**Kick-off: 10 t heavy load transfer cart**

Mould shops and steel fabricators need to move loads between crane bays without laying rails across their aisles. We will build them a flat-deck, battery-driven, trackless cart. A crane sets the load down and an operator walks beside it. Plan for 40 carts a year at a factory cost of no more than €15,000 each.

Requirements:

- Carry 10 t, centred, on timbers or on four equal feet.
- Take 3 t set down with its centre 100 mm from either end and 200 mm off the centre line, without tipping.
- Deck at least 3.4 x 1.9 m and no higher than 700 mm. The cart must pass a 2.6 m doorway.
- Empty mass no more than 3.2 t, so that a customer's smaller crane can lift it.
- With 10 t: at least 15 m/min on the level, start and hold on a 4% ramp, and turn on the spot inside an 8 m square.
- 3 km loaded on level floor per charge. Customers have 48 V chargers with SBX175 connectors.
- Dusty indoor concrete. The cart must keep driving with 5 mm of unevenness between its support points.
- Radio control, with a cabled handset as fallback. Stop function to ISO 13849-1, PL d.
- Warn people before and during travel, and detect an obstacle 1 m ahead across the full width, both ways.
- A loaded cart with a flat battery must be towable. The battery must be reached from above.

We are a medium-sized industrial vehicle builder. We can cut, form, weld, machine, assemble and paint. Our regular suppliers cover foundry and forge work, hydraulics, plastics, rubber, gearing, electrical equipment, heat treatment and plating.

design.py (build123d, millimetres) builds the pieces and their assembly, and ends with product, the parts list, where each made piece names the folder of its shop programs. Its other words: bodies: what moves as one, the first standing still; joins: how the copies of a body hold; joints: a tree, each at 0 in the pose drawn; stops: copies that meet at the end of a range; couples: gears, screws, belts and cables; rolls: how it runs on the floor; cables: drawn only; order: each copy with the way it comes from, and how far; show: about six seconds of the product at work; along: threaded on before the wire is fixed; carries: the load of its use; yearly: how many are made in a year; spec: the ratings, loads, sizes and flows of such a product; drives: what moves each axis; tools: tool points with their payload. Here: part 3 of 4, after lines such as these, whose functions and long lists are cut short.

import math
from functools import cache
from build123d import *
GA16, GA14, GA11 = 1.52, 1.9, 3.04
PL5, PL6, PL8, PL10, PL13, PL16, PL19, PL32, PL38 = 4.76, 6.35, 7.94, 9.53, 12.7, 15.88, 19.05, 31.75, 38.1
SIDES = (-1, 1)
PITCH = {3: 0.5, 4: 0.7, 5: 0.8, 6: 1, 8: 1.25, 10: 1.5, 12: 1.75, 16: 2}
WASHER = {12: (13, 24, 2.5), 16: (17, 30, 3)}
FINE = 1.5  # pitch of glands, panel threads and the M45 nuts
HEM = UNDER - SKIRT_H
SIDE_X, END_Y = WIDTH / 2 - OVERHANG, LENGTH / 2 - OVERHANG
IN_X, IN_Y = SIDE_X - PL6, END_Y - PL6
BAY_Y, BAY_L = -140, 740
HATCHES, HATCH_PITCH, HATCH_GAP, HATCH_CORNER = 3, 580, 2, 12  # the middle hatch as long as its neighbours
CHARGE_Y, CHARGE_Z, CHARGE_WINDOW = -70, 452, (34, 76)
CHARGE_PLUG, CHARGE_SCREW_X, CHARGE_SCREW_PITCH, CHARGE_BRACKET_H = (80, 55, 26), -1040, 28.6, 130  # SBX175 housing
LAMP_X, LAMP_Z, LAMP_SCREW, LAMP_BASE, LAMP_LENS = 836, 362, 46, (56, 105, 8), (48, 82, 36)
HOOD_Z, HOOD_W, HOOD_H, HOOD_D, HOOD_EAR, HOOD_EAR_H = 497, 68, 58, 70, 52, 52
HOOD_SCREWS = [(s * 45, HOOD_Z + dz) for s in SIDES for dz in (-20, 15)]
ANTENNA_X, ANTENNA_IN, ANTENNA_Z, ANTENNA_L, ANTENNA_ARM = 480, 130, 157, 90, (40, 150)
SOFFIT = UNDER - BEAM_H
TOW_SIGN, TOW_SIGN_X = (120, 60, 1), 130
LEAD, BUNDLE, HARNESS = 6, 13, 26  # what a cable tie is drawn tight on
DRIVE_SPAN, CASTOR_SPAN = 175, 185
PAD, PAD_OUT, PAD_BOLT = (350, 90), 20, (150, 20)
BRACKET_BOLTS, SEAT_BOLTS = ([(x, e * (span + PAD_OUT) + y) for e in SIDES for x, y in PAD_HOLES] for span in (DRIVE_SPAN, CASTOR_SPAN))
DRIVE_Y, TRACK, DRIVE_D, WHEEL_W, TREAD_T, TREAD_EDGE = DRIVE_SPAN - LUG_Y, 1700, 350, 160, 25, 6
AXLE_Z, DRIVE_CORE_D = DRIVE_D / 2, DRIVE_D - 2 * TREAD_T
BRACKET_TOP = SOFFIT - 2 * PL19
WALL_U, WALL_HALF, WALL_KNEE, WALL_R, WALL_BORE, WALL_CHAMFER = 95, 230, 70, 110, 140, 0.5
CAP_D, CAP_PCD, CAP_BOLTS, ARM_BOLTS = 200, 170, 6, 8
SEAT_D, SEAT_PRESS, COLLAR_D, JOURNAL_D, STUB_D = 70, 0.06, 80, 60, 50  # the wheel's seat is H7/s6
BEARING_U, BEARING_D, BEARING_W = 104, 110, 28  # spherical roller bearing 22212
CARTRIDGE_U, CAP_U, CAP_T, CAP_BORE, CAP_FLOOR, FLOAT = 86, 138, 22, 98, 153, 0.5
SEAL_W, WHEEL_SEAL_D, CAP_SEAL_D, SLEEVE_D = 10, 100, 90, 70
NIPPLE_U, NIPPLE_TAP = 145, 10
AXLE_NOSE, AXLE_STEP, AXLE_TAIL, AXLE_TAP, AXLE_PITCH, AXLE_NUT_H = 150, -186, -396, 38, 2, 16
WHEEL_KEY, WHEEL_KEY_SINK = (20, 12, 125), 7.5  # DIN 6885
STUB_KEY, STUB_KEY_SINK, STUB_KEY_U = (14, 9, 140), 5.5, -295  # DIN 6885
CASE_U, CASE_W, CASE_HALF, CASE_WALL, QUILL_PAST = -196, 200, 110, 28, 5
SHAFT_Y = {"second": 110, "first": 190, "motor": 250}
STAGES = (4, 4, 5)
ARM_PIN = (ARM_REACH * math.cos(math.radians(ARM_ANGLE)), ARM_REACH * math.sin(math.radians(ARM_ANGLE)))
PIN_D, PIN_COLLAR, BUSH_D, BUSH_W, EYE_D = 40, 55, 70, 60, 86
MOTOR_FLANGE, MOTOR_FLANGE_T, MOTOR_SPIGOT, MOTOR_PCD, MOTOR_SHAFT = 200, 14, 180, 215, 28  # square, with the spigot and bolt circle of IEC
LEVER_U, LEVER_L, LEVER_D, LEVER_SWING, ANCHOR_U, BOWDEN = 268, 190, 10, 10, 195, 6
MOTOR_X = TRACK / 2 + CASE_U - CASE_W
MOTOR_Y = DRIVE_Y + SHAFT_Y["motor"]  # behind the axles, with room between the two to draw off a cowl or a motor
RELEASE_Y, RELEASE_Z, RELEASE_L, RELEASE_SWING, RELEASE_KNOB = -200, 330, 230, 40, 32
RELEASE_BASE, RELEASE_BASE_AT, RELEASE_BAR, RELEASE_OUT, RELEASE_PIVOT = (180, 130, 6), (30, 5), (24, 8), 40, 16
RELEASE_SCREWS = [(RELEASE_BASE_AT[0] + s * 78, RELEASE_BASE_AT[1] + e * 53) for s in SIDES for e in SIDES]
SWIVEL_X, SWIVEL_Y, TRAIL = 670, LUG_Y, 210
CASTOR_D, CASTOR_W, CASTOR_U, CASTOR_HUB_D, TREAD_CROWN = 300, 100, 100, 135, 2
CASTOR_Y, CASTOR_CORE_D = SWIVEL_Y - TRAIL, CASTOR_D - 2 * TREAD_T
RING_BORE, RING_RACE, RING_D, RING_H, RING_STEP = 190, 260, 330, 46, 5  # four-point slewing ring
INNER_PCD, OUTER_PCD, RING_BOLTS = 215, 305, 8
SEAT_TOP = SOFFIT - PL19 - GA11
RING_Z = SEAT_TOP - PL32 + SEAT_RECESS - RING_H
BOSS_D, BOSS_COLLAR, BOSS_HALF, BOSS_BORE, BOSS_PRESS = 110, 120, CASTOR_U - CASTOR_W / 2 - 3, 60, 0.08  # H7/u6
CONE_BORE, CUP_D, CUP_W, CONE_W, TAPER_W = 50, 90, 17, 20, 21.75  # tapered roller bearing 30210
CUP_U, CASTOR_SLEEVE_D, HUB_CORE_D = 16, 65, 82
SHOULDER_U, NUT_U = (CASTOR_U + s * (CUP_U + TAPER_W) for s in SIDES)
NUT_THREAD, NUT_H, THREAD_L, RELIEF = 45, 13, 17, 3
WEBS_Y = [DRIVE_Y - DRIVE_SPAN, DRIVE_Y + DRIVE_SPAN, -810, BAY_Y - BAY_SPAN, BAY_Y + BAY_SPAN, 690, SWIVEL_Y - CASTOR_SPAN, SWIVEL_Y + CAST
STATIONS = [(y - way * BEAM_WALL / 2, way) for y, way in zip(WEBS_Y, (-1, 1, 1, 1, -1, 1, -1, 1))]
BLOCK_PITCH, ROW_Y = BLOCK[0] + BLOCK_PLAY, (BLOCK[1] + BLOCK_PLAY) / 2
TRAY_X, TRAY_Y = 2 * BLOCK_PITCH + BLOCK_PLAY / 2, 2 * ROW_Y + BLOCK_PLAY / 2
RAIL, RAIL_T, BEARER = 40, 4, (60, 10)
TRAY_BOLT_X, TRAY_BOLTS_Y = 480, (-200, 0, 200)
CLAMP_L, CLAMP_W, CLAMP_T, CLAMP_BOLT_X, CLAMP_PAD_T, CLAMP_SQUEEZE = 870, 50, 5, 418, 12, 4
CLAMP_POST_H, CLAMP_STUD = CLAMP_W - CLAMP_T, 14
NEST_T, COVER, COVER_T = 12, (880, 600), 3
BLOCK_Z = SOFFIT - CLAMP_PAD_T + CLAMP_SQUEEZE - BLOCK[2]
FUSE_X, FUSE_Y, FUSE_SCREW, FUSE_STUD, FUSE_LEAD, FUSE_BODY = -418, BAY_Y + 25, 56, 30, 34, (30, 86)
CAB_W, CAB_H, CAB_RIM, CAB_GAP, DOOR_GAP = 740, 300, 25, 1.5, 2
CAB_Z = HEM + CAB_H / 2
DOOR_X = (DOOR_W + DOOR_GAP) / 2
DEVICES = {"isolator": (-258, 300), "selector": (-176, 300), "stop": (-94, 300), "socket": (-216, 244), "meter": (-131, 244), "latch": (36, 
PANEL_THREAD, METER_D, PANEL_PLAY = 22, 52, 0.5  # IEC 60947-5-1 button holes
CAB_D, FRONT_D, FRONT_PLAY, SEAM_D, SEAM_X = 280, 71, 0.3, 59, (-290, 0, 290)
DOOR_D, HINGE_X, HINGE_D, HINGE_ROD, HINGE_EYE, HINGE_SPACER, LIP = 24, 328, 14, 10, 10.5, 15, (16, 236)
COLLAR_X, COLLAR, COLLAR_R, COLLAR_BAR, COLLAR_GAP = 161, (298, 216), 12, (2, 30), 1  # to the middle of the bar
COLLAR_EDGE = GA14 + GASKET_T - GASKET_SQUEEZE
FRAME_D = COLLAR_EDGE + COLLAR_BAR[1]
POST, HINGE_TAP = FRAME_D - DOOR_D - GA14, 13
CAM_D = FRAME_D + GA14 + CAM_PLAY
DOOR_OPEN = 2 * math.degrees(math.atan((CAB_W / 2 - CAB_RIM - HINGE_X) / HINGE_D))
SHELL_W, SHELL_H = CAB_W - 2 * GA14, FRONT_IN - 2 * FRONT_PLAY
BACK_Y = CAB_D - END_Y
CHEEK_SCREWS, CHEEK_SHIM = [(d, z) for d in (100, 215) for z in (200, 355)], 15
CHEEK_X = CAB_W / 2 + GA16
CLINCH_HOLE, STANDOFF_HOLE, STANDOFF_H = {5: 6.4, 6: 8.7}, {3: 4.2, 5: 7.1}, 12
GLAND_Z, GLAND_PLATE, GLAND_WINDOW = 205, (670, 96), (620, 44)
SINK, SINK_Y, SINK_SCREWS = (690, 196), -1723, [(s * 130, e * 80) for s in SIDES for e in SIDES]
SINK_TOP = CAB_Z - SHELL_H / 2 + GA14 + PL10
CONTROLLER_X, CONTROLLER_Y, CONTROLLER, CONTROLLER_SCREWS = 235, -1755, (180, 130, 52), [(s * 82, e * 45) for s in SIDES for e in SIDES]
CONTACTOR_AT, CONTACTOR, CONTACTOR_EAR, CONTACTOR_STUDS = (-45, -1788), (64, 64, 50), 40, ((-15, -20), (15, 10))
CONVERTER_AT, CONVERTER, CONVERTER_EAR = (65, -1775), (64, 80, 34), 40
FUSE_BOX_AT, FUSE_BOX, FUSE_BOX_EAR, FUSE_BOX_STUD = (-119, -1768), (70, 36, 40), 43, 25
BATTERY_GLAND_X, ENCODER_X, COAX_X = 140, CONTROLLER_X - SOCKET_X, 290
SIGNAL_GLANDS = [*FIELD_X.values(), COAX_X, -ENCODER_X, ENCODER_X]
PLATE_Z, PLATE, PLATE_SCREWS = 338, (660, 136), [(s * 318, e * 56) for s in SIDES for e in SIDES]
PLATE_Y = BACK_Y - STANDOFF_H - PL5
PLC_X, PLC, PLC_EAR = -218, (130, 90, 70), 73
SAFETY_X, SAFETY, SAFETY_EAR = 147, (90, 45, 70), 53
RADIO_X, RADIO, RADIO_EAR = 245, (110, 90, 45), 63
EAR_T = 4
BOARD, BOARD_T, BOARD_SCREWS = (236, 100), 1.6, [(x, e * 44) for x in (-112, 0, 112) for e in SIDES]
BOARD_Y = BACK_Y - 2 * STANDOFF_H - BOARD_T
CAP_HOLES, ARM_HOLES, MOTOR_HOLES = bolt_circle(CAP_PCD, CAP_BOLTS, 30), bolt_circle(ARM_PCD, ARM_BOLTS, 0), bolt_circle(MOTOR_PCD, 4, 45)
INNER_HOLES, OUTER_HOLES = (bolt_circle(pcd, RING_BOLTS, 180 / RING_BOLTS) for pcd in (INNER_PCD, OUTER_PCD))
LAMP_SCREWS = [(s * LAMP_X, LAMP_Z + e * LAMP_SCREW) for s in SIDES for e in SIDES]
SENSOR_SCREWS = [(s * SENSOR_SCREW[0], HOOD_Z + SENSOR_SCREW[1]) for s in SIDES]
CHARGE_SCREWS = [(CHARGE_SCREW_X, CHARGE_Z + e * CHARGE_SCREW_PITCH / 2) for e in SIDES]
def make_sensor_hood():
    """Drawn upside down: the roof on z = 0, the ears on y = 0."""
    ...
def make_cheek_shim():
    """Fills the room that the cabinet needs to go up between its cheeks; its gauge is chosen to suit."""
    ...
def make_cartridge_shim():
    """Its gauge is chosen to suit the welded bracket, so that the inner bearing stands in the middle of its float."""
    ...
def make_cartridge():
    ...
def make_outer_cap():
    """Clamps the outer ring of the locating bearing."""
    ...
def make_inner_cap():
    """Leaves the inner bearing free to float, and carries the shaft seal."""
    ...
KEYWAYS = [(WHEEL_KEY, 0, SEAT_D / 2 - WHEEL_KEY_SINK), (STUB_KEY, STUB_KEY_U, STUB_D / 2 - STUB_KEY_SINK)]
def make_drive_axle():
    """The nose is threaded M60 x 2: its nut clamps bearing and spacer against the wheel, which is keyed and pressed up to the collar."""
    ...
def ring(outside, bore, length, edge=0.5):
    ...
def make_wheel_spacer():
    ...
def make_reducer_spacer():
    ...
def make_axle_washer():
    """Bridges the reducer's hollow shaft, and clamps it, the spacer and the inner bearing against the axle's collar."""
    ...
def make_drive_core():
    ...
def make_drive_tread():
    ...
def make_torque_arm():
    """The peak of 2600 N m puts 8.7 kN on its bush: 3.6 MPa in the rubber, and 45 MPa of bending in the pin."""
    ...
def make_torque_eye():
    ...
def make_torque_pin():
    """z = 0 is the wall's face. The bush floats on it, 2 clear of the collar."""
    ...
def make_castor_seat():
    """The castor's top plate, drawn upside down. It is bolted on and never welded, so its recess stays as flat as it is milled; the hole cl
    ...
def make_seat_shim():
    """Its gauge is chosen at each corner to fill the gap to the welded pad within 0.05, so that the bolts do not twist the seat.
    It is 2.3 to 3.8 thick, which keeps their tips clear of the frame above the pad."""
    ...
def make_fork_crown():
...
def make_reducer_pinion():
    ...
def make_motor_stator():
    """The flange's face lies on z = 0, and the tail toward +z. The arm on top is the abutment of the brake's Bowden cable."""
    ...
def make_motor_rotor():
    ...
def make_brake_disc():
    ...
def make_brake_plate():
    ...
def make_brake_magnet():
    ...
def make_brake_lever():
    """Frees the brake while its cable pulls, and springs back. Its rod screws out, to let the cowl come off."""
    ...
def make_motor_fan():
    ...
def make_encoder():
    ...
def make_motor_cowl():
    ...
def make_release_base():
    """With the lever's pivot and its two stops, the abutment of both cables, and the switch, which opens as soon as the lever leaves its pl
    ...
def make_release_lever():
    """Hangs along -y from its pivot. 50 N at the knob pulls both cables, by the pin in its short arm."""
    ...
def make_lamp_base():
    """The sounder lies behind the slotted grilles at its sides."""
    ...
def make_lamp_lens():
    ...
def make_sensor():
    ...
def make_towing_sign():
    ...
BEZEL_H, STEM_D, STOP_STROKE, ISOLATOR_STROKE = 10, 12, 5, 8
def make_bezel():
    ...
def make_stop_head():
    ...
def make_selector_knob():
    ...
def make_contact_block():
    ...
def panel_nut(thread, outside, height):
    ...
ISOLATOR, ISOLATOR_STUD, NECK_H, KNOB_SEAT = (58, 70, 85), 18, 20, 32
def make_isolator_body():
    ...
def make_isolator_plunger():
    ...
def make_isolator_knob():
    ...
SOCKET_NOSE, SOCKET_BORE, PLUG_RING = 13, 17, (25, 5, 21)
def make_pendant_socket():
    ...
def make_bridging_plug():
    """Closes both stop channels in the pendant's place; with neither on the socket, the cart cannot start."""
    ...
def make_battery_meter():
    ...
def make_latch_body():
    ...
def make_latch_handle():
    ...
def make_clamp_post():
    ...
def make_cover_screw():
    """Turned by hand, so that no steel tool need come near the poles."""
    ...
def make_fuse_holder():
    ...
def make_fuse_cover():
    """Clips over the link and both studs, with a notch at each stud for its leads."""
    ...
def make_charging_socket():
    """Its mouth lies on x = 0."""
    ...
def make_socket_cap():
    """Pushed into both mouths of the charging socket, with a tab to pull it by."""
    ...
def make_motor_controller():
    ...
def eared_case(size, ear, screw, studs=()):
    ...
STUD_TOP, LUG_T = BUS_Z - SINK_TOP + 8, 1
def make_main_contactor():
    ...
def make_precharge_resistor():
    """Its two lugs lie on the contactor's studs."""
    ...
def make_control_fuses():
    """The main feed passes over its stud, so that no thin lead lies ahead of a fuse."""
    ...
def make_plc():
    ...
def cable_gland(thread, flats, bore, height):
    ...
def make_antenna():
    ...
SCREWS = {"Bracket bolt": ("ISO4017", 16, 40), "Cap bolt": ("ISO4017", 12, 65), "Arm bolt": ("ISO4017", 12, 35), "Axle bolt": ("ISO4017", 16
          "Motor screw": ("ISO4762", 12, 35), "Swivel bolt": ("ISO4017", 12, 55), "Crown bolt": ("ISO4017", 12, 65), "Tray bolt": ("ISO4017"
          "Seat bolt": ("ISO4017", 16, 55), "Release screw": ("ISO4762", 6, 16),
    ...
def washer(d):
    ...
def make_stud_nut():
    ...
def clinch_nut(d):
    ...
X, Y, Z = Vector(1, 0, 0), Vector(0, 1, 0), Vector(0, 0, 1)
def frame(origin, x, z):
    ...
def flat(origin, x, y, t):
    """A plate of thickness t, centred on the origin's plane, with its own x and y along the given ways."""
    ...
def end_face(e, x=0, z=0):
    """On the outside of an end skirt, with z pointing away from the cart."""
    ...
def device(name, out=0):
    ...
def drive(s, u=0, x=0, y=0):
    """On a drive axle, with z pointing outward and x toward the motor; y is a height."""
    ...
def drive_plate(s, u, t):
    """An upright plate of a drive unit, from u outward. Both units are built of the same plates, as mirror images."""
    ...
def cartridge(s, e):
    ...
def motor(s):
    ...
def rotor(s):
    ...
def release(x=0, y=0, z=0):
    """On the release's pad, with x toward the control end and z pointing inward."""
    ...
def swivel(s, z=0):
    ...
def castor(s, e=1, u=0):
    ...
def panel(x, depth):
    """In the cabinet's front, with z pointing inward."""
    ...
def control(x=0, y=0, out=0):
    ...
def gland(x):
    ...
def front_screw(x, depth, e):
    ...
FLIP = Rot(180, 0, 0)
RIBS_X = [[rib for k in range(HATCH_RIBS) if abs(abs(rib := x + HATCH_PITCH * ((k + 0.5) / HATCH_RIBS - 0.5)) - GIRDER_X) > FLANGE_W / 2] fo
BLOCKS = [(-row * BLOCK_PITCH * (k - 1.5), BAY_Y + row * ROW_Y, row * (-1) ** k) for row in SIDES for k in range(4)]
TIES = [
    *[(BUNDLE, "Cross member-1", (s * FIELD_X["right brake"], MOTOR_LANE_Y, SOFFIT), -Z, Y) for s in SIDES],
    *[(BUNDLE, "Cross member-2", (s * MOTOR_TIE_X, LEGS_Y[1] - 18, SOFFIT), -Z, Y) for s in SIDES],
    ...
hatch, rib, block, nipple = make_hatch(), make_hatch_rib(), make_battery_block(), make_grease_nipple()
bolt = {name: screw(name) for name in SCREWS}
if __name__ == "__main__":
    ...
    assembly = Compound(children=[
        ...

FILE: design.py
        *[drive(s, -WALL_U - PL19, *ARM_PIN) * FLIP * make_torque_pin() for s in SIDES],  # Torque pin
        *[Pos(s * TRACK / 2 + x, DRIVE_Y + y, BRACKET_TOP) * FLIP * washer(16) for s in SIDES for x, y in BRACKET_BOLTS],  # Bracket washer
        *[Pos(s * TRACK / 2 + x, DRIVE_Y + y, BRACKET_TOP - WASHER[16][2]) * FLIP * bolt["Bracket bolt"] for s in SIDES for x, y in BRACKET_BOLTS],  # Bracket bolt
        *[drive(s) * make_drive_core() for s in SIDES],  # Drive core
        *[drive(s) * make_drive_tread() for s in SIDES],  # Drive tread
        *[drive(s) * make_drive_axle() for s in SIDES],  # Drive axle
        *[drive(s, KEYWAYS[0][1], KEYWAYS[0][2]) * parallel_key(*WHEEL_KEY) for s in SIDES],  # Wheel key
        *[drive(s, KEYWAYS[1][1], KEYWAYS[1][2]) * parallel_key(*STUB_KEY) for s in SIDES],  # Reducer key
        *[drive(s, WHEEL_W / 2) * make_wheel_spacer() for s in SIDES],  # Wheel spacer
        *[cartridge(s, e) * Pos(0, 0, WALL_U + PL19) * make_cartridge_shim() for s in SIDES for e in SIDES],  # Cartridge shim
        *[cartridge(s, e) * make_cartridge() for s in SIDES for e in SIDES],  # Cartridge
        *[cartridge(s, e) * Pos(0, 0, BEARING_U - SEAL_W - 4) * lip_seal(COLLAR_D, WHEEL_SEAL_D) for s in SIDES for e in SIDES],  # Cartridge seal
        *[cartridge(s, e) * Pos(0, 0, BEARING_U) * roller_ring(outer=True) for s in SIDES for e in SIDES],  # Axle bearing outer
        *[cartridge(s, e) * Pos(0, 0, BEARING_U) * roller_ring(outer=False) for s in SIDES for e in SIDES],  # Axle bearing inner
        *[drive(s, BEARING_U + BEARING_W) * slotted_nut(JOURNAL_D, 80, AXLE_NUT_H) for s in SIDES],  # Axle nut
        *[cartridge(s, 1) * make_outer_cap() for s in SIDES],  # Outer cap
        *[cartridge(s, -1) * make_inner_cap() for s in SIDES],  # Inner cap
        *[drive(s, -CAP_U - CAP_T) * lip_seal(SLEEVE_D, CAP_SEAL_D) for s in SIDES],  # Cap seal
        *[cartridge(s, e) * Pos(x, y, CAP_U + CAP_T) * bolt["Cap bolt"] for s in SIDES for e in SIDES for x, y in CAP_HOLES],  # Cap bolt
        *[drive(s, e * NIPPLE_U, CAP_D / 2) * Rot(0, 90, 0) * nipple for s in SIDES for e in SIDES],  # Cap nipple
        *[drive(s, CASE_U + QUILL_PAST) * make_reducer_spacer() for s in SIDES],  # Reducer spacer
        *[drive(s) * make_reducer_case() for s in SIDES],  # Reducer case
        *[drive(s) * make_reducer_output() for s in SIDES],  # Reducer output
        *[drive(s, 0, SHAFT_Y["second"]) * lay_shaft(SECOND_D, 1) for s in SIDES],  # Reducer second shaft
        *[drive(s, 0, SHAFT_Y["first"]) * lay_shaft(FIRST_D, 2) for s in SIDES],  # Reducer first shaft
        *[drive(s, 0, SHAFT_Y["motor"]) * make_reducer_pinion() for s in SIDES],  # Reducer pinion
        *[drive_plate(s, CASE_U, PL16) * make_torque_arm() for s in SIDES],  # Torque arm
        *[drive(s, CASE_U, *ARM_PIN) * make_torque_eye() for s in SIDES],  # Torque eye
        *[drive(s, CASE_U, *ARM_PIN) * ring(BUSH_D + 1.5, PIN_D - 1, BUSH_W) for s in SIDES],  # Torque bush
        *[drive(s, CASE_U + PL16, x, y) * bolt["Arm bolt"] for s in SIDES for x, y in ARM_HOLES],  # Arm bolt
        *[drive(s, CASE_BACK - QUILL_PAST - PL16) * make_axle_washer() for s in SIDES],  # Axle washer
        *[drive(s, CASE_BACK - QUILL_PAST - PL16) * FLIP * bolt["Axle bolt"] for s in SIDES],  # Axle bolt
        *[motor(s) * make_motor_stator() for s in SIDES],  # Motor stator
        *[rotor(s) * make_motor_rotor() for s in SIDES],  # Motor rotor
        *[rotor(s) * make_brake_disc() for s in SIDES],  # Brake disc
        *[motor(s) * make_brake_plate() for s in SIDES],  # Brake plate
        *[motor(s) * make_brake_magnet() for s in SIDES],  # Brake magnet
        *[motor(s) * make_brake_lever() for s in SIDES],  # Brake lever
        *[rotor(s) * make_motor_fan() for s in SIDES],  # Motor fan
        *[motor(s) * make_encoder() for s in SIDES],  # Encoder
        *[motor(s) * make_motor_cowl() for s in SIDES],  # Motor cowl
        *[motor(s) * Pos(x, y, MOTOR_FLANGE_T) * bolt["Motor screw"] for s in SIDES for x, y in MOTOR_HOLES],  # Motor screw
        release() * make_release_base(),  # Release base-1
        release() * Rot(0, 0, -RELEASE_SWING / 2) * make_release_lever(),  # Release lever-1
        *[release(x, y, RELEASE_BASE[2]) * bolt["Release screw"] for x, y in RELEASE_SCREWS],  # Release screw

        *[swivel(s, SEAT_TOP) * FLIP * make_castor_seat() for s in SIDES],  # Castor seat
        *[frame((s * SWIVEL_X + i * PAD_BOLT[0], SWIVEL_Y + e * (CASTOR_SPAN + PAD_OUT), SEAT_TOP), i * X, Z) * make_seat_shim() for s in SIDES for i in SIDES for e in SIDES],  # Seat shim
        *[swivel(s, SEAT_TOP - PL32) * Pos(x, y) * FLIP * washer(16) for s in SIDES for x, y in SEAT_BOLTS],  # Seat washer
        *[swivel(s, SEAT_TOP - PL32 - WASHER[16][2]) * Pos(x, y) * FLIP * bolt["Seat bolt"] for s in SIDES for x, y in SEAT_BOLTS],  # Seat bolt
        *[swivel(s, RING_Z) * slewing_ring(outer=True) for s in SIDES],  # Slewing ring outer
        *[swivel(s, RING_Z) * slewing_ring(outer=False) for s in SIDES],  # Slewing ring inner
        *[swivel(s, RING_Z + RING_H / 2) * Pos(RING_D / 2, 0) * Rot(0, 90, 0) * nipple for s in SIDES],  # Swivel nipple
        *[swivel(s, SEAT_TOP) * Pos(x, y) * washer(12) for s in SIDES for x, y in OUTER_HOLES],  # Swivel washer
        *[swivel(s, SEAT_TOP + WASHER[12][2]) * Pos(x, y) * bolt["Swivel bolt"] for s in SIDES for x, y in OUTER_HOLES],  # Swivel bolt
        *[swivel(s, RING_Z + RING_H - RING_STEP) * Pos(x, y) * washer(12) for s in SIDES for x, y in INNER_HOLES],  # Crown washer
        *[swivel(s, RING_Z + RING_H - RING_STEP + WASHER[12][2]) * Pos(x, y) * bolt["Crown bolt"] for s in SIDES for x, y in INNER_HOLES],  # Crown bolt
        *[swivel(s) * make_fork_crown() for s in SIDES],  # Fork crown
        *[flat((s * SWIVEL_X, SWIVEL_Y, 0), Y, Z, PL38) * make_fork_leg() for s in SIDES],  # Fork leg
        *[castor(s) * make_fork_boss() for s in SIDES],  # Fork boss
        *[castor(s) * make_castor_axle() for s in SIDES],  # Castor axle
        *[castor(s, -1, BOSS_HALF) * make_seal_spacer() for s in SIDES],  # Seal spacer
        *[castor(s, e, CASTOR_U) * make_castor_core() for s in SIDES for e in SIDES],  # Castor core
        *[castor(s, e, CASTOR_U) * make_castor_tread() for s in SIDES for e in SIDES],  # Castor tread
        *[castor(s, e, CASTOR_U) * turn * Pos(0, 0, CUP_U) * taper_ring(cup=True) for s in SIDES for e in SIDES for turn in (FLIP, Rot())],  # Wheel cup
        *[castor(s, e, CASTOR_U) * turn * Pos(0, 0, CUP_U) * taper_ring(cup=False) for s in SIDES for e in SIDES for turn in (FLIP, Rot())],  # Wheel cone
        *[castor(s, e, CASTOR_U - CASTOR_W / 2 + 1) * lip_seal(CASTOR_SLEEVE_D, CUP_D) for s in SIDES for e in SIDES],  # Castor seal

        *[castor(s, e, NUT_U) * slotted_nut(NUT_THREAD, 65, NUT_H) for s in SIDES for e in SIDES],  # Castor nut
        *[castor(s, e, CASTOR_U + CASTOR_W / 2) * make_dust_cap() for s in SIDES for e in SIDES],  # Dust cap

        *[frame((s * TRAY_X, BAY_Y, SOFFIT), s * X, -Z) * make_tray_hanger() for s in SIDES],  # Tray hanger
        *[frame((0, BAY_Y + e * (TRAY_Y + RAIL_T), BLOCK_Z - GA11 - RAIL_T), -e * Y, -e * X) * make_tray_rail() for e in SIDES],  # Tray rail
        frame((0, BAY_Y, BLOCK_Z - GA11 - BEARER[1] / 2), Y, X) * make_tray_bearer(),  # Tray bearer-1
        Pos(0, BAY_Y, BLOCK_Z - GA11) * make_tray_floor(),  # Tray floor-1
        Pos(0, BAY_Y, BLOCK_Z) * make_battery_nest(),  # Battery nest-1
        *[Pos(s * TRAY_BOLT_X, BAY_Y + y, SOFFIT - PL8) * FLIP * bolt["Tray bolt"] for s in SIDES for y in TRAY_BOLTS_Y],  # Tray bolt
        *[Pos(x, y, BLOCK_Z) * Rot(0, 0, 90 - 90 * plus) * block for x, y, plus in BLOCKS],  # Battery block
        *[frame((0, BAY_Y + e * (ROW_Y + CLAMP_W / 2), SOFFIT), -e * X, Z) * make_clamp_bar() for e in SIDES],  # Clamp bar
        *[Pos(0, BAY_Y + e * ROW_Y, SOFFIT - CLAMP_PAD_T) * make_clamp_pad() for e in SIDES],  # Clamp pad
        *[Pos(s * CLAMP_BOLT_X, BAY_Y + e * ROW_Y, SOFFIT + CLAMP_T) * make_clamp_post() for e in SIDES for s in SIDES],  # Clamp post
        Pos(0, BAY_Y, SOFFIT + CLAMP_W) * make_battery_cover(),  # Battery cover-1
        *[Pos(s * CLAMP_BOLT_X, BAY_Y + e * ROW_Y, SOFFIT + CLAMP_W + COVER_T) * make_cover_screw() for e in SIDES for s in SIDES],  # Cover screw
        Pos(FUSE_X, FUSE_Y, SOFFIT) * make_fuse_holder(),  # Main fuse-1
        Pos(FUSE_X, FUSE_Y, SOFFIT) * make_fuse_cover(),  # Fuse cover-1
        *[Pos(FUSE_X, FUSE_Y + e * FUSE_SCREW, SOFFIT + 10) * bolt["Fuse screw"] for e in SIDES],  # Fuse screw
        frame((4 - SIDE_X, CHARGE_Y + CHARGE_PLUG[2] / 2, CHARGE_Z), X, -Y) * make_charging_socket(),  # Charging socket-1
        frame((4 - SIDE_X, CHARGE_Y, CHARGE_Z), X, -Y) * make_socket_cap(),  # Socket cap-1
        *[frame((x, CHARGE_Y - CHARGE_PLUG[2] / 2, z), X, -Y) * bolt["Socket screw"] for x, z in CHARGE_SCREWS],  # Socket screw

        *[end_face(e, s * LAMP_X, LAMP_Z) * make_lamp_base() for e in SIDES for s in SIDES],  # Lamp base
        *[end_face(e, s * LAMP_X, LAMP_Z) * make_lamp_lens() for e in SIDES for s in SIDES],  # Lamp lens
        *[end_face(e, x, z) * Pos(0, 0, LAMP_BASE[2]) * bolt["Lamp screw"] for e in SIDES for x, z in LAMP_SCREWS],  # Lamp screw
        *[end_face(e, 0, HOOD_Z) * make_sensor() for e in SIDES],  # Obstacle sensor
        *[end_face(e, x, z) * Pos(0, 0, 3) * bolt["Sensor screw"] for e in SIDES for x, z in SENSOR_SCREWS],  # Sensor screw
        *[end_face(e, 0, HOOD_Z + HOOD_H / 2) * Rot(90, 0, 0) * make_sensor_hood() for e in SIDES],  # Sensor hood
        *[end_face(e, x, z) * Pos(0, 0, GA14) * bolt["Hood screw"] for e in SIDES for x, z in HOOD_SCREWS],  # Hood screw
        end_face(1, TOW_SIGN_X, SOFFIT - PL19 / 2) * make_towing_sign(),  # Towing sign-1

        frame((0, BACK_Y, CAB_Z), X, -Y) * make_cabinet_shell(),  # Cabinet shell-1
        *[flat((s * (CAB_W - GA14) / 2, -END_Y, 0), Y, Z, GA14) * make_cabinet_side() for s in SIDES],  # Cabinet side
        frame((0, BACK_Y, GLAND_Z), X, Y) * make_gland_plate(),  # Gland plate-1
        *[frame((s * SHELL_W / 2, depth - END_Y, z), Y, -s * X) * clinch_nut(6) for s in SIDES for depth, z in CHEEK_SCREWS],  # Side nut
        *[flat((s * (CHEEK_X - GA16 / 2), -END_Y, 0), Y, Z, GA16) * make_cheek_shim() for s in SIDES],  # Cheek shim
        *[frame((s * (CHEEK_X + PL6), depth - END_Y, z), Y, s * X) * bolt["Cheek bolt"] for s in SIDES for depth, z in CHEEK_SCREWS],  # Cheek bolt
        *[frame((x, SEAM_D - END_Y, CAB_Z + e * (SHELL_H / 2 - GA14)), X, -e * Z) * clinch_nut(5) for e in SIDES for x in SEAM_X],  # Seam nut
        *[frame((x, BACK_Y, CAB_Z + y), X, -Y) * ring(STANDOFF_HOLE[5], 5, STANDOFF_H, 0) for x, y in SHELL_STANDOFFS],  # Plate standoff
        *[gland(x) * cable_gland(12, 15, 6.5, 22) for x in SIGNAL_GLANDS],  # Signal gland
        *[gland(s * BATTERY_GLAND_X) * cable_gland(20, 24, 12.5, 28) for s in SIDES],  # Battery gland
        *[gland(s * CONTROLLER_X) * cable_gland(32, 36, 20.5, 34) for s in SIDES],  # Motor gland
        Pos(ANTENNA_X, ANTENNA_IN - IN_Y, ANTENNA_Z) * FLIP * make_antenna(),  # Antenna-1
        Pos(0, SINK_Y, SINK_TOP - PL10) * make_heat_sink_plate(),  # Heat sink plate-1
        *[Pos(x, SINK_Y + y, CAB_Z - SHELL_H / 2) * FLIP * bolt["Sink screw"] for x, y in SINK_SCREWS],  # Sink screw
        *[Pos(s * CONTROLLER_X, CONTROLLER_Y, SINK_TOP) * make_motor_controller() for s in SIDES],  # Motor controller
        Pos(*CONTACTOR_AT, SINK_TOP) * make_main_contactor(),  # Main contactor-1
        Pos(*CONTACTOR_AT, SINK_TOP + STUD_TOP) * make_precharge_resistor(),  # Precharge resistor-1
        *[Pos(*CONTACTOR_AT, SINK_TOP + STUD_TOP + LUG_T) * Pos(x, y) * make_stud_nut() for x, y in CONTACTOR_STUDS],  # Stud nut
        frame((*FUSE_BOX_AT, SINK_TOP), Y, Z) * make_control_fuses(),  # Control fuses-1
        Pos(*CONVERTER_AT, SINK_TOP) * eared_case(CONVERTER, CONVERTER_EAR, 5),  # Converter-1
        *[Pos(x, y, SINK_TOP + EAR_T) * bolt["Unit screw"] for x, y in SINK_PARTS],  # Unit screw
        control(out=-PL5) * make_control_plate(),  # Control plate-1
        *[control(x, y) * bolt["Plate screw"] for x, y in PLATE_SCREWS],  # Plate screw
        control(PLC_X) * make_plc(),  # PLC-1
        control(SAFETY_X) * Rot(0, 0, 90) * eared_case(SAFETY, SAFETY_EAR, 4),  # Safety relay-1
        control(RADIO_X) * eared_case(RADIO, RADIO_EAR, 4),  # Radio receiver-1
        *[control(x, y, EAR_T) * bolt["Case screw"] for x, y in PLATE_PARTS],  # Case screw
        *[control(x, y, -PL5) * ring(STANDOFF_HOLE[3], 3, STANDOFF_H, 0) for x, y in BOARD_SCREWS],  # Board standoff
        control(out=STANDOFF_H - PL5) * make_relay_board(),  # Relay board-1
        *[control(x, y, PLATE_Y - BOARD_Y) * bolt["Board screw"] for x, y in BOARD_SCREWS],  # Board screw

        panel(0, 0) * make_cabinet_front(),  # Cabinet front-1
        panel(0, FRAME_D) * make_seal_frame(),  # Seal frame-1
        *[panel(s * COLLAR_X, COLLAR_EDGE) * make_door_collar() for s in SIDES],  # Door collar
        Pos(0, FRAME_D - POST / 2 - END_Y, CAB_Z) * make_door_post(),  # Door post-1
        panel(0, FRAME_D + GA14) * make_frame_gasket(),  # Frame gasket-1
        *[front_screw(x, SEAM_D, e) * bolt["Seam screw"] for e in SIDES for x in SEAM_X],  # Seam screw
        *[front_screw(s * HINGE_X, HINGE_D, e) * FLIP * Pos(0, 0, GA14) * make_hinge_spacer() for s in SIDES for e in SIDES],  # Hinge spacer
        *[Pos(s * HINGE_X, HINGE_D - END_Y, HEM + GA14) * make_hinge_rod() for s in SIDES],  # Hinge rod
        *[front_screw(s * HINGE_X, HINGE_D, -1) * bolt["Post screw"] for s in SIDES],  # Post screw
        panel(-DOOR_X, 0) * make_left_door(),  # Left door-1
        panel(DOOR_X, 0) * make_right_door(),  # Right door-1
        *[panel(s * COLLAR_X, GA14) * make_door_gasket() for s in SIDES],  # Door gasket
        panel(0, DOOR_D) * make_door_lip(),  # Door lip-1
        device("isolator") * make_isolator_body(),  # Isolator body-1
        device("isolator") * make_isolator_plunger(),  # Isolator plunger-1
        device("isolator") * panel_nut(PANEL_THREAD, 30, NECK_H),  # Isolator nut-1
        device("isolator", KNOB_SEAT) * make_isolator_knob(),  # Isolator knob-1
        device("selector") * make_bezel(),  # Selector bezel-1
        device("selector") * make_selector_knob(),  # Selector knob-1
        device("stop") * make_bezel(),  # Stop bezel-1
        device("stop") * make_stop_head(),  # Stop button-1
        *[device(name, -GA14) * make_contact_block() for name in ("selector", "stop")],  # Contact block
        device("socket") * make_pendant_socket(),  # Pendant socket-1
        device("socket") * make_bridging_plug(),  # Bridging plug-1
        *[device(name, -GA14) * FLIP * panel_nut(PANEL_THREAD, 30, 5) for name in ("socket", "latch")],  # Panel nut
        device("meter") * make_battery_meter(),  # Battery meter-1
        device("meter", -GA14) * FLIP * panel_nut(METER_D, 62, 8),  # Meter ring-1
        device("latch") * make_latch_body(),  # Latch body-1
        device("latch") * make_latch_handle(),  # Latch handle-1
        device("latch", -CAM_D - GA11) * make_latch_cam(),  # Latch cam-1
        device("latch", -CAM_D - GA11) * FLIP * bolt["Cam screw"],  # Cam screw-1
    ])


# ---------------------------------------------------------------- pieces

S235, S355, DC01, C45, CRMO = "mild steel S235", "structural steel S355", "steel DC01", "steel C45", "alloy steel 42CrMo4"
YELLOW, DARK, GREY, BLUE, RED = "#f5ad08 paint", "dark grey paint", "#c4c5ca paint", "#3a78c0 paint", "#b3261c paint"
MADE = [
    (S235, YELLOW, "Hatch, Hatch rib, Left skirt, Right skirt, Front skirt, Rear skirt, Stiffener, Cross member, Outrigger, Edge beam, "
                   "End beam, Skirt gusset, Seat pad, Seat rib, Cabinet cheek, Power conduit, Signal conduit, Socket bracket, Cable eye, Antenna arm, Strip bearer, Release pad"),
    (S355, YELLOW, "Front deck, Rear deck, Deck strip, Lifting lug, Girder web, Top flange, Bottom flange, Towing eye"),
    (S355, DARK, "Bracket top, Bracket wall, Torque wall, Bracket tie, Torque pin, Torque arm, Torque eye, Castor seat, Fork crown, Fork leg, Fork boss"),
    (S235, "black paint", "Tray hanger, Tray rail, Tray bearer, Tray floor, Clamp bar"),
    (S355, "zinc steel", "Axle washer"),
    (S235, "zinc steel", "Latch cam, Control plate"),
    (C45, DARK, "Cartridge, Outer cap, Inner cap"),
    (C45, "blackened steel", "Wheel spacer, Reducer spacer, Seal spacer"),
    (DC01, "zinc steel", "Cartridge shim, Cheek shim, Seat shim"),
    (CRMO, "blackened steel", "Drive axle, Castor axle"),
    ("ductile iron", RED, "Drive core, Castor core"),
    ("rubber PU", "#3b332c rubber", "Drive tread, Castor tread"),  # cast polyurethane of 93 Shore A
    ("foam", "black rubber", "Battery nest, Clamp pad, Door gasket, Frame gasket"),  # closed-cell EPDM
    ("PP", "grey plastic", "Battery cover"),
    ("brass C360", "brass", "Hinge spacer"),
    (CRMO, "zinc steel", "Hinge rod"),
    (DC01, GREY, "Cabinet front, Seal frame, Cabinet shell, Cabinet side, Left door, Right door, Door lip"),
    (S235, GREY, "Gland plate, Door collar, Door post"),
    (DC01, BLUE, "Sensor hood"),
    ("aluminium 5052-H32", "aluminium", "Heat sink plate"),
    ("FR4", "green plastic", "Relay board"),
]


def bought(what, finish, grams, material="steel", threads=()):
    return {"bought": what, "finish": finish, "material": material, "grams": grams, **({"threads": list(threads)} if threads else {})}


def thread(male, d, start, end, at=(0, 0), pitch=None):
    return {"male": male, "d": d, "pitch": pitch or PITCH.get(d, FINE), "from": [*at, start], "to": [*at, end]}


GEAR_MOTOR = ("brake gear motor: brushless DC motor 48 V 2.2 kW 1450 rpm IP54; parallel-shaft helical reducer 80:1, 1500 N m (3000 for seconds), hollow shaft 50; "
              "spring brake 20 N m, 24 V 25 W, with a spring-return release for a Bowden cable; 1024-line encoder")
ROLLER, TAPER = "spherical roller bearing 22212 60x110x28", "tapered roller bearing 30210 50x90x21.75"
SLEWING = "sealed four-point ball bearing slewing ring 190x330x46, static 560 kN or 33 kN m"
RELEASE = "parking-brake lever for two Bowden cables, with a detent at each end and a two-pole positive-opening switch"
FUSE, LAMP = "ANL fuse 175 A 80 V in its holder, with a clip-on cover", "LED strobe lamp with sounder 24 V 4 W, red, 90 dB(A) at 1 m"
ISOLATOR_UNIT, LATCH = "battery isolator switch M22, push-pull with detent, 80 V 250 A", "quarter-turn cabinet latch with detent"
SELECTOR, STOP = "selector switch head 22 mm, three detents", "emergency stop switch head 22 mm, latching"
MOTOR_BLUE, BLACK = "#2d5fa0 paint", "black plastic"
TIE_NAMES = {LEAD: "Lead tie", BUNDLE: "Bundle tie", HARNESS: "Harness tie"}
NIPPLE = bought("grease nipple DIN 71412 A M6", "zinc steel", 3, threads=[thread(True, 6, 0, -5.5)])
PIECES = {
    **{name: {"folder": name.lower().replace(" ", "_"), "material": material, "finish": finish} for material, finish, names in MADE for name in names.split(", ")},
    **{name: {"bought": f"{standard} M{d}x{length}"} for name, (standard, d, length) in SCREWS.items()},
    "Bracket washer": {"bought": "ISO7089 M16"}, "Seat washer": {"bought": "ISO7089 M16"},
    "Swivel washer": {"bought": "ISO7089 M12"}, "Crown washer": {"bought": "ISO7089 M12"}, "Stud nut": {"bought": "ISO4032 M8"},
    "Side nut": {"bought": "CLINCH M6"}, "Seam nut": {"bought": "CLINCH M5"},
    "Plate standoff": {"bought": "STANDOFF M5x12"}, "Board standoff": {"bought": "STANDOFF M3x12"},
    "Eye bushing": bought("cable grommet for a 20 hole", "black rubber", 4, "rubber EPDM"),
    "Web bushing": bought("cable grommet for a 32 hole", "black rubber", 7, "rubber EPDM"),
    "Tie saddle": bought("weld-on cable tie saddle 30x12, mild steel", YELLOW, 18, S235),
    **{name: {**bought("cable tie 7.6 wide, PA66", BLACK, 3, "PA6"), "flexible": True} for name in TIE_NAMES.values()},
    "Conduit bushing": bought("end bushing for 40 conduit", "black rubber", 7, "rubber EPDM"),
    "Wheel key": bought("parallel key DIN 6885 A 20x12x125", "steel", 227), "Reducer key": bought("parallel key DIN 6885 A 14x9x140", "steel", 135),
    "Cartridge seal": bought("shaft lip seal 80x100x10 NBR", "black rubber", 40, "rubber NBR"),
    "Cap seal": bought("shaft lip seal 70x90x10 NBR", "black rubber", 35, "rubber NBR"),
    "Castor seal": bought("shaft lip seal 65x90x10 NBR", "black rubber", 38, "rubber NBR"),
    "Axle bearing outer": bought(ROLLER, "steel", 400), "Axle bearing inner": bought(ROLLER, "steel", 750),
    "Slewing ring outer": bought(SLEWING, "blackened steel", 9000, threads=[{**thread(False, 6, 0, 0), "from": [RING_D / 2, 0, RING_H / 2], "to": [RING_D / 2 - NIPPLE_TAP, 0, RING_H / 2]},
                                                                           *[thread(False, 12, RING_H, RING_STEP, at) for at in OUTER_HOLES]]),
    "Slewing ring inner": bought(SLEWING, "blackened steel", 8000),
    "Wheel cup": bought(TAPER, "steel", 170), "Wheel cone": bought(TAPER, "steel", 370),
    "Axle nut": bought("self-locking bearing nut GUK M60x2", "zinc steel", 240, threads=[thread(False, JOURNAL_D, 0, AXLE_NUT_H, pitch=AXLE_PITCH)]),
    "Castor nut": bought("self-locking bearing nut GUK M45x1.5", "zinc steel", 150, threads=[thread(False, NUT_THREAD, 0, NUT_H)]),
    "Cap nipple": NIPPLE, "Swivel nipple": NIPPLE,
    "Dust cap": bought("hub grease cap for a 90 bore", "black rubber", 45, "rubber NBR"),
    "Torque bush": bought("rubber torque-arm bush 40x70x60", "black rubber", 210, "rubber NR"),
    "Reducer case": bought(GEAR_MOTOR, MOTOR_BLUE, 38000, "cast iron", [*[thread(False, 12, CASE_U, CASE_U - 24, at) for at in ARM_HOLES],
                                                                    *[thread(False, 12, CASE_BACK, CASE_BACK + 24, (SHAFT_Y["motor"] + x, y)) for x, y in MOTOR_HOLES]]),
    "Reducer output": bought(GEAR_MOTOR, "steel", 10500), "Reducer second shaft": bought(GEAR_MOTOR, "steel", 4000),
    "Reducer first shaft": bought(GEAR_MOTOR, "steel", 2100), "Reducer pinion": bought(GEAR_MOTOR, "steel", 500),
    "Motor stator": bought(GEAR_MOTOR, MOTOR_BLUE, 19000), "Motor rotor": bought(GEAR_MOTOR, "steel", 8000),
    "Brake disc": bought(GEAR_MOTOR, "#5a4630 plastic", 400), "Brake plate": bought(GEAR_MOTOR, "zinc steel", 850), "Brake magnet": bought(GEAR_MOTOR, "zinc steel", 2600),
    "Brake lever": bought(GEAR_MOTOR, "zinc steel", 220),
    "Motor fan": bought(GEAR_MOTOR, BLACK, 60, "PA6"), "Encoder": bought(GEAR_MOTOR, BLACK, 250, "aluminium"), "Motor cowl": bought(GEAR_MOTOR, MOTOR_BLUE, 1200),
    "Release base": bought(RELEASE, "zinc steel", 1900), "Release lever": bought(RELEASE, RED, 520),
    "Battery block": bought("sealed lead-acid traction battery 6 V 210 Ah", "#2f7d3b plastic", 31000, "PP"),
    "Clamp post": bought("hexagon spacer M8x45, male and female", "zinc steel", 50, threads=[thread(True, 8, 0, -CLAMP_STUD), thread(False, 8, CLAMP_POST_H, CLAMP_POST_H - CLAMP_STUD)]),
    "Cover screw": bought("knurled thumb screw M8x12", BLACK, 9, "PA6", [thread(True, 8, 0, -12)]),
    "Main fuse": bought(FUSE, BLACK, 180, "PA6"), "Fuse cover": bought(FUSE, "clear", 22, "PC"),
    "Charging socket": bought("battery connector SBX175, 48 V 175 A, with two pilot contacts", "#2a2a2e plastic", 170, "PC"),
    "Socket cap": bought("dust cap for an SBX175 connector", "black rubber", 18, "rubber EPDM"),
    "Lamp base": bought(LAMP, "#6f6a60 plastic", 45, "ABS"), "Lamp lens": bought(LAMP, "#c8141e plastic", 50, "PC"),
    "Obstacle sensor": bought("photoelectric obstacle sensor 24 V 1 W, range 2.5 m", BLACK, 120, "ABS"),
    "Towing sign": bought("self-adhesive aluminium sign 120x60, printed: Tow by rigid bar only, 19 m/min at most", "aluminium", 19, "aluminium"),
    "Signal gland": bought("cable gland M12x1.5", BLACK, 5, "PA6", [thread(True, 12, 0, -8, pitch=FINE)]),
    "Battery gland": bought("cable gland M20x1.5", BLACK, 12, "PA6", [thread(True, 20, 0, -8, pitch=FINE)]),
    "Motor gland": bought("cable gland M32x1.5", BLACK, 30, "PA6", [thread(True, 32, 0, -8)]),
    "Antenna": bought("stub antenna 433 MHz, M12x1.5", BLACK, 30, "ABS", [thread(True, 12, 0, -8, pitch=FINE)]),
    "Motor controller": bought("brushless motor controller 48 V, 150 A in the phases, with a 24 V logic supply", "#30343a plastic", 1700, "aluminium"),
    "Main contactor": bought("DC contactor 80 V 200 A, coil 24 V 12 W, with mirror contact", BLACK, 600, "PA6", [thread(True, 8, STUD_TOP, STUD_TOP + 11, at) for at in CONTACTOR_STUDS]),
    "Precharge resistor": bought("precharge resistor 100 ohm 25 W with M8 lugs", "#2f5d3b plastic", 30, "ceramic"),
    "Control fuses": bought("fuse block with a feed stud and a minus rail, blade fuses 10 A and 2 A, 80 V", BLACK, 110, "PA6"),
    "Safety relay": bought("two-channel safety relay 24 V 2.5 W, PL e, monitored reset, two force-guided outputs 6 A", "#f0c814 plastic", 220, "PA6"),
    "Converter": bought("DC-DC converter 48 V to 24 V 240 W", "aluminium", 400, "aluminium"),
    "PLC": bought("PLC 24 V 6 W, 14 inputs, 10 outputs, CAN", "#d8d6cc plastic", 450, "ABS"),
    "Radio receiver": bought("radio remote receiver 24 V 3 W, with two stop contacts", "#e07818 plastic", 350, "ABS"),
    "Isolator body": bought(ISOLATOR_UNIT, BLACK, 480, "PA6", [thread(True, PANEL_THREAD, 0, NECK_H)]),
    "Isolator plunger": bought(ISOLATOR_UNIT, "blackened steel", 50, threads=[thread(True, 8, KNOB_SEAT, KNOB_SEAT + 12)]),
    "Isolator nut": bought("collar nut M22x1.5", BLACK, 7, "PA6", [thread(False, PANEL_THREAD, 0, NECK_H)]),
    "Isolator knob": bought("mushroom knob 54 red, M8", "#b5121b plastic", 45, "PA6", [thread(False, 8, 0, 15)]),
    "Selector bezel": bought(SELECTOR, "chrome", 30, "zinc", [thread(True, PANEL_THREAD, 0, -14)]), "Selector knob": bought(SELECTOR, BLACK, 6, "PA6"),
    "Stop bezel": bought(STOP, "chrome", 30, "zinc", [thread(True, PANEL_THREAD, 0, -14)]), "Stop button": bought(STOP, "#c8141e plastic", 18, "PA6"),
    "Contact block": bought("multi-pole switch contact block with fixing collar, 24 V 3 A", BLACK, 45, "PA6", [thread(False, PANEL_THREAD, 0, -16)]),
    "Pendant socket": bought("ten-pole pendant socket M22, 24 V 5 A", "chrome", 30, "zinc", [thread(True, PANEL_THREAD, 0, -20), thread(True, PANEL_THREAD, 3, SOCKET_NOSE)]),
    "Bridging plug": bought("ten-pole bridging plug with coupling ring M22, two links", "chrome", 25, "zinc", [thread(False, PANEL_THREAD, PLUG_RING[1], SOCKET_NOSE)]),
    "Panel nut": bought("panel nut M22x1.5", "zinc steel", 11, threads=[thread(False, PANEL_THREAD, 0, 5)]),
    "Battery meter": bought("battery gauge and hour meter 52 mm, 48 V 1 W", BLACK, 70, "ABS", [thread(True, METER_D, 0, -20)]),
    "Meter ring": bought("gauge fixing ring M52x1.5", BLACK, 8, "PA6", [thread(False, METER_D, 0, 8)]),
    "Latch body": bought(LATCH, "chrome", 120, "zinc", [thread(True, PANEL_THREAD, 0, -20)]),
    "Latch handle": bought(LATCH, "chrome", 50, "zinc", [thread(False, 5, 0.2 - CAM_D - GA11, 12 - CAM_D)]),
}


def each(name, count):
    return [f"{name}-{k + 1}" for k in range(count)]


def of(k, *names, count=1):
    """The copies on side k: 0 left, 1 right."""
    return [f"{name}-{k * count + i + 1}" for name in names for i in range(count)]


def paired(these, those, how):
    """A join for each of these, shared out evenly among those."""
    return [[copy, those[i * len(those) // len(these)], how] for i, copy in enumerate(these)]


# ---------------------------------------------------------------- bodies, joints and joins

HANDS = list(enumerate(("left", "right")))
BODIES, JOINTS, COUPLES, DRIVES, WHEELS = {"chassis": []}, [], [], [], []


def hinge(name, on, at, axis, **more):
    return {"name": name, "type": "hinge", "on": on, "moves": name, "at": list(at), "axis": list(axis), **more}


# The controller's limit of 145 A sets the peak, 25.3 kN m of yaw. On dry concrete, swinging the castors round for a turn on the spot
# takes 18 with 10 t in the middle of the deck, and 22 with it 400 toward the castors.
for (k, hand), s in zip(HANDS, SIDES):
    wheel, second, first, rotor_body, brake, fork = (f"{hand} {part}" for part in ("drive wheel", "second shaft", "first shaft", "rotor", "brake release", "swivel"))
    BODIES[wheel] = of(k, "Drive core", "Drive tread", "Drive axle", "Wheel key", "Reducer key", "Wheel spacer", "Axle nut", "Reducer spacer", "Reducer output",
                       "Axle washer", "Axle bolt") + of(k, "Axle bearing inner", count=2)
    BODIES[second], BODIES[first], BODIES[brake] = of(k, "Reducer second shaft"), of(k, "Reducer first shaft"), of(k, "Brake lever")
    BODIES[rotor_body] = of(k, "Reducer pinion", "Motor rotor", "Brake disc", "Motor fan")
    BODIES[fork] = [*of(k, "Slewing ring inner", "Fork crown", "Fork leg", "Fork boss", "Castor axle", "Seal spacer"), *of(k, "Crown washer", "Crown bolt", count=RING_BOLTS),
                    *of(k, "Wheel cone", count=4), *of(k, "Castor nut", count=2)]
    JOINTS += [hinge(wheel, "chassis", (s * TRACK / 2, DRIVE_Y, AXLE_Z), X),
               *[hinge(name, "chassis", (s * (MOTOR_X + CASE_W / 2), DRIVE_Y + y, AXLE_Z), X) for name, y in zip((second, first, rotor_body), SHAFT_Y.values())],
               hinge(brake, "chassis", (s * (MOTOR_X - LEVER_U), MOTOR_Y, AXLE_Z), s * Y, range=[0, LEVER_SWING]),
               hinge(fork, "chassis", (s * SWIVEL_X, SWIVEL_Y, RING_Z + RING_H / 2), Z)]
    for i, e in enumerate(SIDES):
        roller, n = f"{hand} {'outer' if e == s else 'inner'} castor wheel", 2 * k + i
        BODIES[roller] = of(n, "Castor core", "Castor tread", "Castor seal", "Dust cap") + of(n, "Wheel cup", count=2)
        JOINTS.append(hinge(roller, fork, (s * SWIVEL_X + e * CASTOR_U, CASTOR_Y, CASTOR_D / 2), X))
        WHEELS.append([roller, *of(n, "Castor tread")])
    WHEELS.append([wheel, *of(k, "Drive tread")])
    train, wheels = (wheel, second, first, rotor_body), of(k, "Reducer output", "Reducer second shaft", "Reducer first shaft", "Reducer pinion")
    COUPLES += [{"follows": train[i + 1], "drive": train[i], "ratio": -ratio, "between": [wheels[i + 1], wheels[i]], "unit": True} for i, ratio in enumerate(STAGES)]
    COUPLES.append({"follows": brake, "drive": "release lever", "ratio": LEVER_SWING / RELEASE_SWING, "cable": True})
    DRIVES.append({"joint": wheel, "by": of(k, "Motor stator", "Motor rotor"), "rated": 985, "peak": 2600, "speed": 109, "brake": True})


def on_door(name):
    return [DEVICES[name][0], -END_Y, DEVICES[name][1]]


BODIES |= {"left door": ["Left door-1", "Door lip-1", "Door gasket-1", "Isolator body-1", "Isolator nut-1", "Selector bezel-1", "Stop bezel-1", *each("Contact block", 2),
                         "Pendant socket-1", "Bridging plug-1", "Panel nut-1", "Battery meter-1", "Meter ring-1"],
           "right door": ["Right door-1", "Door gasket-2", "Latch body-1", "Panel nut-2"], "latch": ["Latch handle-1", "Latch cam-1", "Cam screw-1"],
           "isolator": ["Isolator plunger-1", "Isolator knob-1"], "stop button": ["Stop button-1"], "selector": ["Selector knob-1"], "release lever": ["Release lever-1"]}
JOINTS += [hinge("right door", "chassis", (HINGE_X, HINGE_D - END_Y, CAB_Z), Z, range=[0, DOOR_OPEN], after={"latch": 90}, holds_by="hand"),
           hinge("left door", "chassis", (-HINGE_X, HINGE_D - END_Y, CAB_Z), -Z, range=[0, DOOR_OPEN], after={"latch": 90, "right door": 90}, holds_by="hand"),
           hinge("latch", "right door", on_door("latch"), -Y, range=[0, 90], holds_by=["Latch body-1", "Latch handle-1"]),
           hinge("selector", "left door", on_door("selector"), -Y, range=[-45, 45], holds_by=["Selector bezel-1", "Selector knob-1"]),
           hinge("release lever", "chassis", release(z=RELEASE_OUT).position, -X, range=[0, RELEASE_SWING], holds_by=["Release base-1", "Release lever-1"]),
           hinge("stop button", "left door", on_door("stop"), Y, type="slide", range=[0, STOP_STROKE], holds_by=["Stop bezel-1", "Stop button-1"]),
           hinge("isolator", "left door", on_door("isolator"), Y, type="slide", range=[0, ISOLATOR_STROKE], holds_by=["Isolator body-1", "Isolator plunger-1"])]
STOPS = [{"joint": "left door", "at": 0, "between": ["Door lip-1", "Door post-1"]}, {"joint": "right door", "at": 0, "between": ["Right door-1", "Door lip-1"]},
         *[{"joint": "release lever", "at": at, "between": ["Release lever-1", "Release base-1"]} for at in (0, RELEASE_SWING)],
         *[{"joint": f"{hand} door", "at": DOOR_OPEN, "between": [f"{hand.title()} door-1", "Cabinet front-1"]} for k, hand in HANDS]]

# The frame, brackets, arms, forks and tray are MAG welded, the edge beams and deck in stitches; the cabinet is TIG welded.
WEBS, TOPS, BOTTOMS, EDGES, SKIRTS = each("Girder web", 2), each("Top flange", 2), each("Bottom flange", 2), each("Edge beam", 2), ["Left skirt-1", "Right skirt-1"]
BAYS = len(STATIONS)
MEMBERS, OUTRIGGERS, STIFFENERS, GUSSETS = each("Cross member", BAYS), each("Outrigger", 2 * BAYS), each("Stiffener", 4 * BAYS), each("Skirt gusset", 2 * BAYS)
RIBS = [[f"Hatch rib-{sum(map(len, RIBS_X[:k])) + i + 1}" for i in range(len(ribs))] for k, ribs in enumerate(RIBS_X)]
PADS, LUG_GUSSETS = each("Seat pad", 8), each("Skirt gusset", 2 * BAYS + 2)[-2:]
# Each cable tie, its saddle, the piece that this is welded to, and the way that it faces
TIED = [(f"{TIE_NAMES[size]}-{sum(tie[0] == size for tie in TIES[:k + 1])}", f"Tie saddle-{k + 1}", host, facing) for k, (size, host, at, facing, way) in enumerate(TIES)]
LEDGES = [[TOPS[0], *MEMBERS[3:5], *OUTRIGGERS[3:5]], MEMBERS[3:5], [TOPS[1], *MEMBERS[3:5], *OUTRIGGERS[BAYS + 3:BAYS + 5]]]
JOINS = [
    *[join for these in (TOPS, BOTTOMS, STIFFENERS) for join in paired(these, WEBS, "weld")],
    *[join for flanges in (TOPS, BOTTOMS) for join in paired(STIFFENERS, flanges, "weld")],
    *[[member, flange, "weld"] for member in MEMBERS for flange in (*TOPS, *BOTTOMS)],
    *[join for k in (0, 2) for join in paired(MEMBERS, of(k, "Stiffener", count=BAYS), "weld")],
    *paired(OUTRIGGERS, [*of(1, "Stiffener", count=BAYS), *of(3, "Stiffener", count=BAYS)], "weld"),
    *[join for others in (TOPS, BOTTOMS, EDGES, GUSSETS) for join in paired(OUTRIGGERS, others, "weld")],
    *paired(GUSSETS, SKIRTS, "weld"), *paired(LUG_GUSSETS, SKIRTS, "weld"), *paired(LUG_GUSSETS, EDGES, "weld"),
    *[[beam, other, "weld"] for beam in each("End beam", 2) for other in (*WEBS, *EDGES)],

    *paired(PADS, [OUTRIGGERS[k * BAYS + i] for bays in ((0, 1), (BAYS - 2, BAYS - 1)) for k in range(2) for i in bays], "weld"), *paired(PADS[4:], BOTTOMS, "weld"),
    *[[*of(k, name), outrigger, "weld"] for k in range(2) for name, bay in (("Strip bearer", 3), ("Seat rib", BAYS - 2)) for outrigger in of(k, "Outrigger", count=BAYS)[bay:bay + 2]],
    *paired(each("Strip bearer", 2), each("Deck strip", 2), "weld"), ["Release pad-1", "Right skirt-1", "weld"],
    *[join for tie, saddle, host, facing in TIED for join in ([saddle, host, "weld"], [tie, saddle, "tie"])],
    *[["Power conduit-1", STIFFENERS[k], "weld"] for k in (0, 3)], *[["Signal conduit-1", STIFFENERS[2 * BAYS + k], "weld"] for k in (0, 3, 5, 7)],
    *paired(each("Cable eye", 4), BOTTOMS, "weld"), ["Antenna arm-1", "Front skirt-1", "weld"],
    *[["Towing eye-1", member, "weld"] for member in MEMBERS[-2:]], ["Towing sign-1", "Rear skirt-1", "glue"],
    *paired(SKIRTS, EDGES, "weld"), *paired(["Front skirt-1", "Rear skirt-1"], each("End beam", 2), "weld"),
    *[[end, side, "weld"] for end in ("Front skirt-1", "Rear skirt-1") for side in SKIRTS],
    *paired(each("Lifting lug", 4), SKIRTS, "weld"), *paired(each("Cabinet cheek", 2), ["Front skirt-1"], "weld"),
    *paired(each("Cabinet cheek", 2), ["End beam-1"], "weld"), *paired(["Left skirt-1", "Edge beam-1"], ["Socket bracket-1"], "weld"),
    *[[deck, other, "weld"] for deck in ("Front deck-1", "Rear deck-1") for other in (*TOPS, *EDGES)], *paired(each("Deck strip", 2), EDGES, "weld"),
    *[[f"{'Front' if y < BAY_Y else 'Rear'} deck-1", beam, "weld"] for k, y in enumerate(WEBS_Y) for beam in (MEMBERS[k], *OUTRIGGERS[k::BAYS])],
    *[[rib, hatch, "weld"] for hatch, ribs in zip(each("Hatch", HATCHES), RIBS) for rib in ribs],
    *[[hatch, ledge, "rests"] for hatch, ledges in zip(each("Hatch", HATCHES), LEDGES) for ledge in ledges],
    *paired(each("Eye bushing", 4), each("Cable eye", 4), "press"), *paired(each("Web bushing", 2), ["Girder web-1"], "press"),
    *paired(each("Conduit bushing", 4), 2 * ["Power conduit-1", "Signal conduit-1"], "press"),

    *[join for name, count in (("Bracket wall", 2), ("Torque wall", 2), ("Bracket tie", 4)) for join in paired(each(name, count), each("Bracket top", 2), "weld")],
    *[join for name in ("Bracket wall", "Torque wall") for join in paired(each("Bracket tie", 4), each(name, 2), "weld")],
    *paired(each("Torque pin", 2), each("Torque wall", 2), "weld"),
    *paired(each("Torque eye", 2), each("Torque arm", 2), "weld"), *paired(each("Torque bush", 2), each("Torque eye", 2), "press"),
    *paired(each("Drive tread", 2), each("Drive core", 2), "overmould"), *paired(each("Castor tread", 4), each("Castor core", 4), "overmould"),
    *paired(each("Drive core", 2), each("Drive axle", 2), "press"), *paired(each("Axle bearing inner", 4), each("Drive axle", 2), "press"),
    *paired(each("Cartridge seal", 4), each("Cartridge", 4), "press"), *paired(each("Cap seal", 2), each("Inner cap", 2), "press"),

    *[join for name in ("Fork crown", "Fork boss") for join in paired(each("Fork leg", 2), each(name, 2), "weld")], *paired(each("Castor axle", 2), each("Fork boss", 2), "press"),
    *[join for name, count in (("Wheel cup", 8), ("Castor seal", 4), ("Dust cap", 4)) for join in paired(each(name, count), each("Castor core", 4), "press")],

    *[[hanger, other, "weld"] for hanger in each("Tray hanger", 2) for other in (*each("Tray rail", 2), "Tray bearer-1")],
    *paired([*each("Tray rail", 2), "Tray bearer-1"], ["Tray floor-1"], "weld"), ["Battery nest-1", "Tray floor-1", "glue"],
    *paired(each("Clamp pad", 2), each("Clamp bar", 2), "glue"), ["Socket cap-1", "Charging socket-1", "press"],

    *paired([*each("Cabinet side", 2), "Gland plate-1"], ["Cabinet shell-1"], "weld"), ["Door lip-1", "Left door-1", "weld"],
    *paired(["Cabinet front-1", *each("Door collar", 2), "Door post-1"], ["Seal frame-1"], "weld"),
    *paired([*each("Door gasket", 2), "Frame gasket-1"], ["Left door-1", "Right door-1", "Seal frame-1"], "glue"),
    *paired(each("Side nut", 8), each("Cabinet side", 2), "press"), *paired([*each("Seam nut", 6), *each("Plate standoff", 4)], ["Cabinet shell-1"], "press"),
    *paired(each("Board standoff", 6), ["Control plate-1"], "press"),
]


# ---------------------------------------------------------------- order of assembly

def put(copies, way=None, travel=100):
    step = {"put": [copies] if isinstance(copies, str) else copies}
    return step if way is None else {**step, "from": list(way), "travel": travel}


def along_path(copies, *moves):
    return {**put(copies), "path": [list(move) for move in moves]}


def group(name, *steps):
    return {"group": name, "steps": list(steps)}


def girder_steps(k, out):
    inside, outside = (of(2 * k + i, "Stiffener", count=BAYS) for i in range(2))
    return group(f"girder {k + 1}", put(of(k, "Girder web")), put(of(k, "Top flange"), Z), put(of(k, "Bottom flange"), -Z), put(inside, -out, 150), put(outside, out, 150))


def drive_steps(k, out):
    n = k + 1
    cartridges, seals, outers, inners, nipples = (of(k, name, count=2) for name in ("Cartridge", "Cartridge seal", "Axle bearing outer", "Axle bearing inner", "Cap nipple"))
    bolts, ties, shims = of(k, "Cap bolt", count=2 * CAP_BOLTS), of(k, "Bracket tie", count=2), of(k, "Cartridge shim", count=2)
    return [
        group(f"drive wheel {n}", put(of(k, "Drive core")), {**put(of(k, "Drive tread")), "in_place": "poured"}),
        group(f"axle {n}", put(of(k, "Drive axle")), put(of(k, "Wheel key", "Reducer key"), Y, 60)),
        group(f"inner cartridge {n}", put(cartridges[0]), put(seals[0], -out, 80), put(shims[0], out, 50)),
        group(f"outer cartridge {n}", put(cartridges[1]), put(seals[1], out, 80), put(shims[1], -out, 50)),
        group(f"inner cap {n}", put(of(k, "Inner cap")), put(of(k, "Cap seal"), -out, 40), put(nipples[0], Y, 30)),
        group(f"outer cap {n}", put(of(k, "Outer cap")), put(nipples[1], Y, 30)),
        group(f"arm {n}", put(of(k, "Torque arm")), put(of(k, "Torque eye"), out, 80), put(of(k, "Torque bush"), out, 80)),
        group(f"gear motor {n}", put(of(k, "Reducer case", "Reducer output", "Reducer second shaft", "Reducer first shaft", "Reducer pinion",
                                        "Motor stator", "Motor rotor", "Brake disc", "Brake plate", "Brake magnet", "Brake lever", "Motor fan", "Encoder", "Motor cowl")),
              put(of(k, "Motor screw", count=4), -out, 60), put(f"@arm {n}", out, 40), put(of(k, "Arm bolt", count=ARM_BOLTS), out, 60)),
        group(f"drive unit {n}", put(of(k, "Bracket top")), put(of(k, "Bracket wall", "Torque wall"), -Z), put(ties[0], -Y), put(ties[1], Y), put(of(k, "Torque pin"), -out),
              put(f"@drive wheel {n}", -Z, 400), put(f"@axle {n}", -out, 500), put(of(k, "Wheel spacer"), out, 150),
              put(f"@outer cartridge {n}", out, 150), put([outers[1], inners[1]], out), put(of(k, "Axle nut"), out, 60), put(f"@outer cap {n}", out, 80), put(bolts[CAP_BOLTS:], out),
              put(f"@inner cartridge {n}", -out, 350), put([outers[0], inners[0]], -out, 350), put(of(k, "Reducer spacer"), -out, 300), put(f"@inner cap {n}", -out, 300), put(bolts[:CAP_BOLTS], -out),
              put(f"@gear motor {n}", -out, 300), put(of(k, "Axle washer"), -out, 30), put(of(k, "Axle bolt"), -out, 80)),
        put(f"@drive unit {n}", -Z, 450), put(of(k, "Bracket washer", count=8), -Z, 30), put(of(k, "Bracket bolt", count=8), -Z, 60)]


def castor_wheel_steps(k, out):
    cups, cones = of(k, "Wheel cup", count=2), of(k, "Wheel cone", count=2)
    return [group(f"castor wheel {k + 1}", put(of(k, "Castor core")), {**put(of(k, "Castor tread")), "in_place": "poured"},
                  put([cups[0], cones[0]], -out, 60), put(of(k, "Castor seal"), -out, 40), put([cups[1], cones[1]], out, 60)),
            put(f"@castor wheel {k + 1}", out, 120), put(of(k, "Castor nut"), out, 40), put(of(k, "Dust cap"), out, 30)]
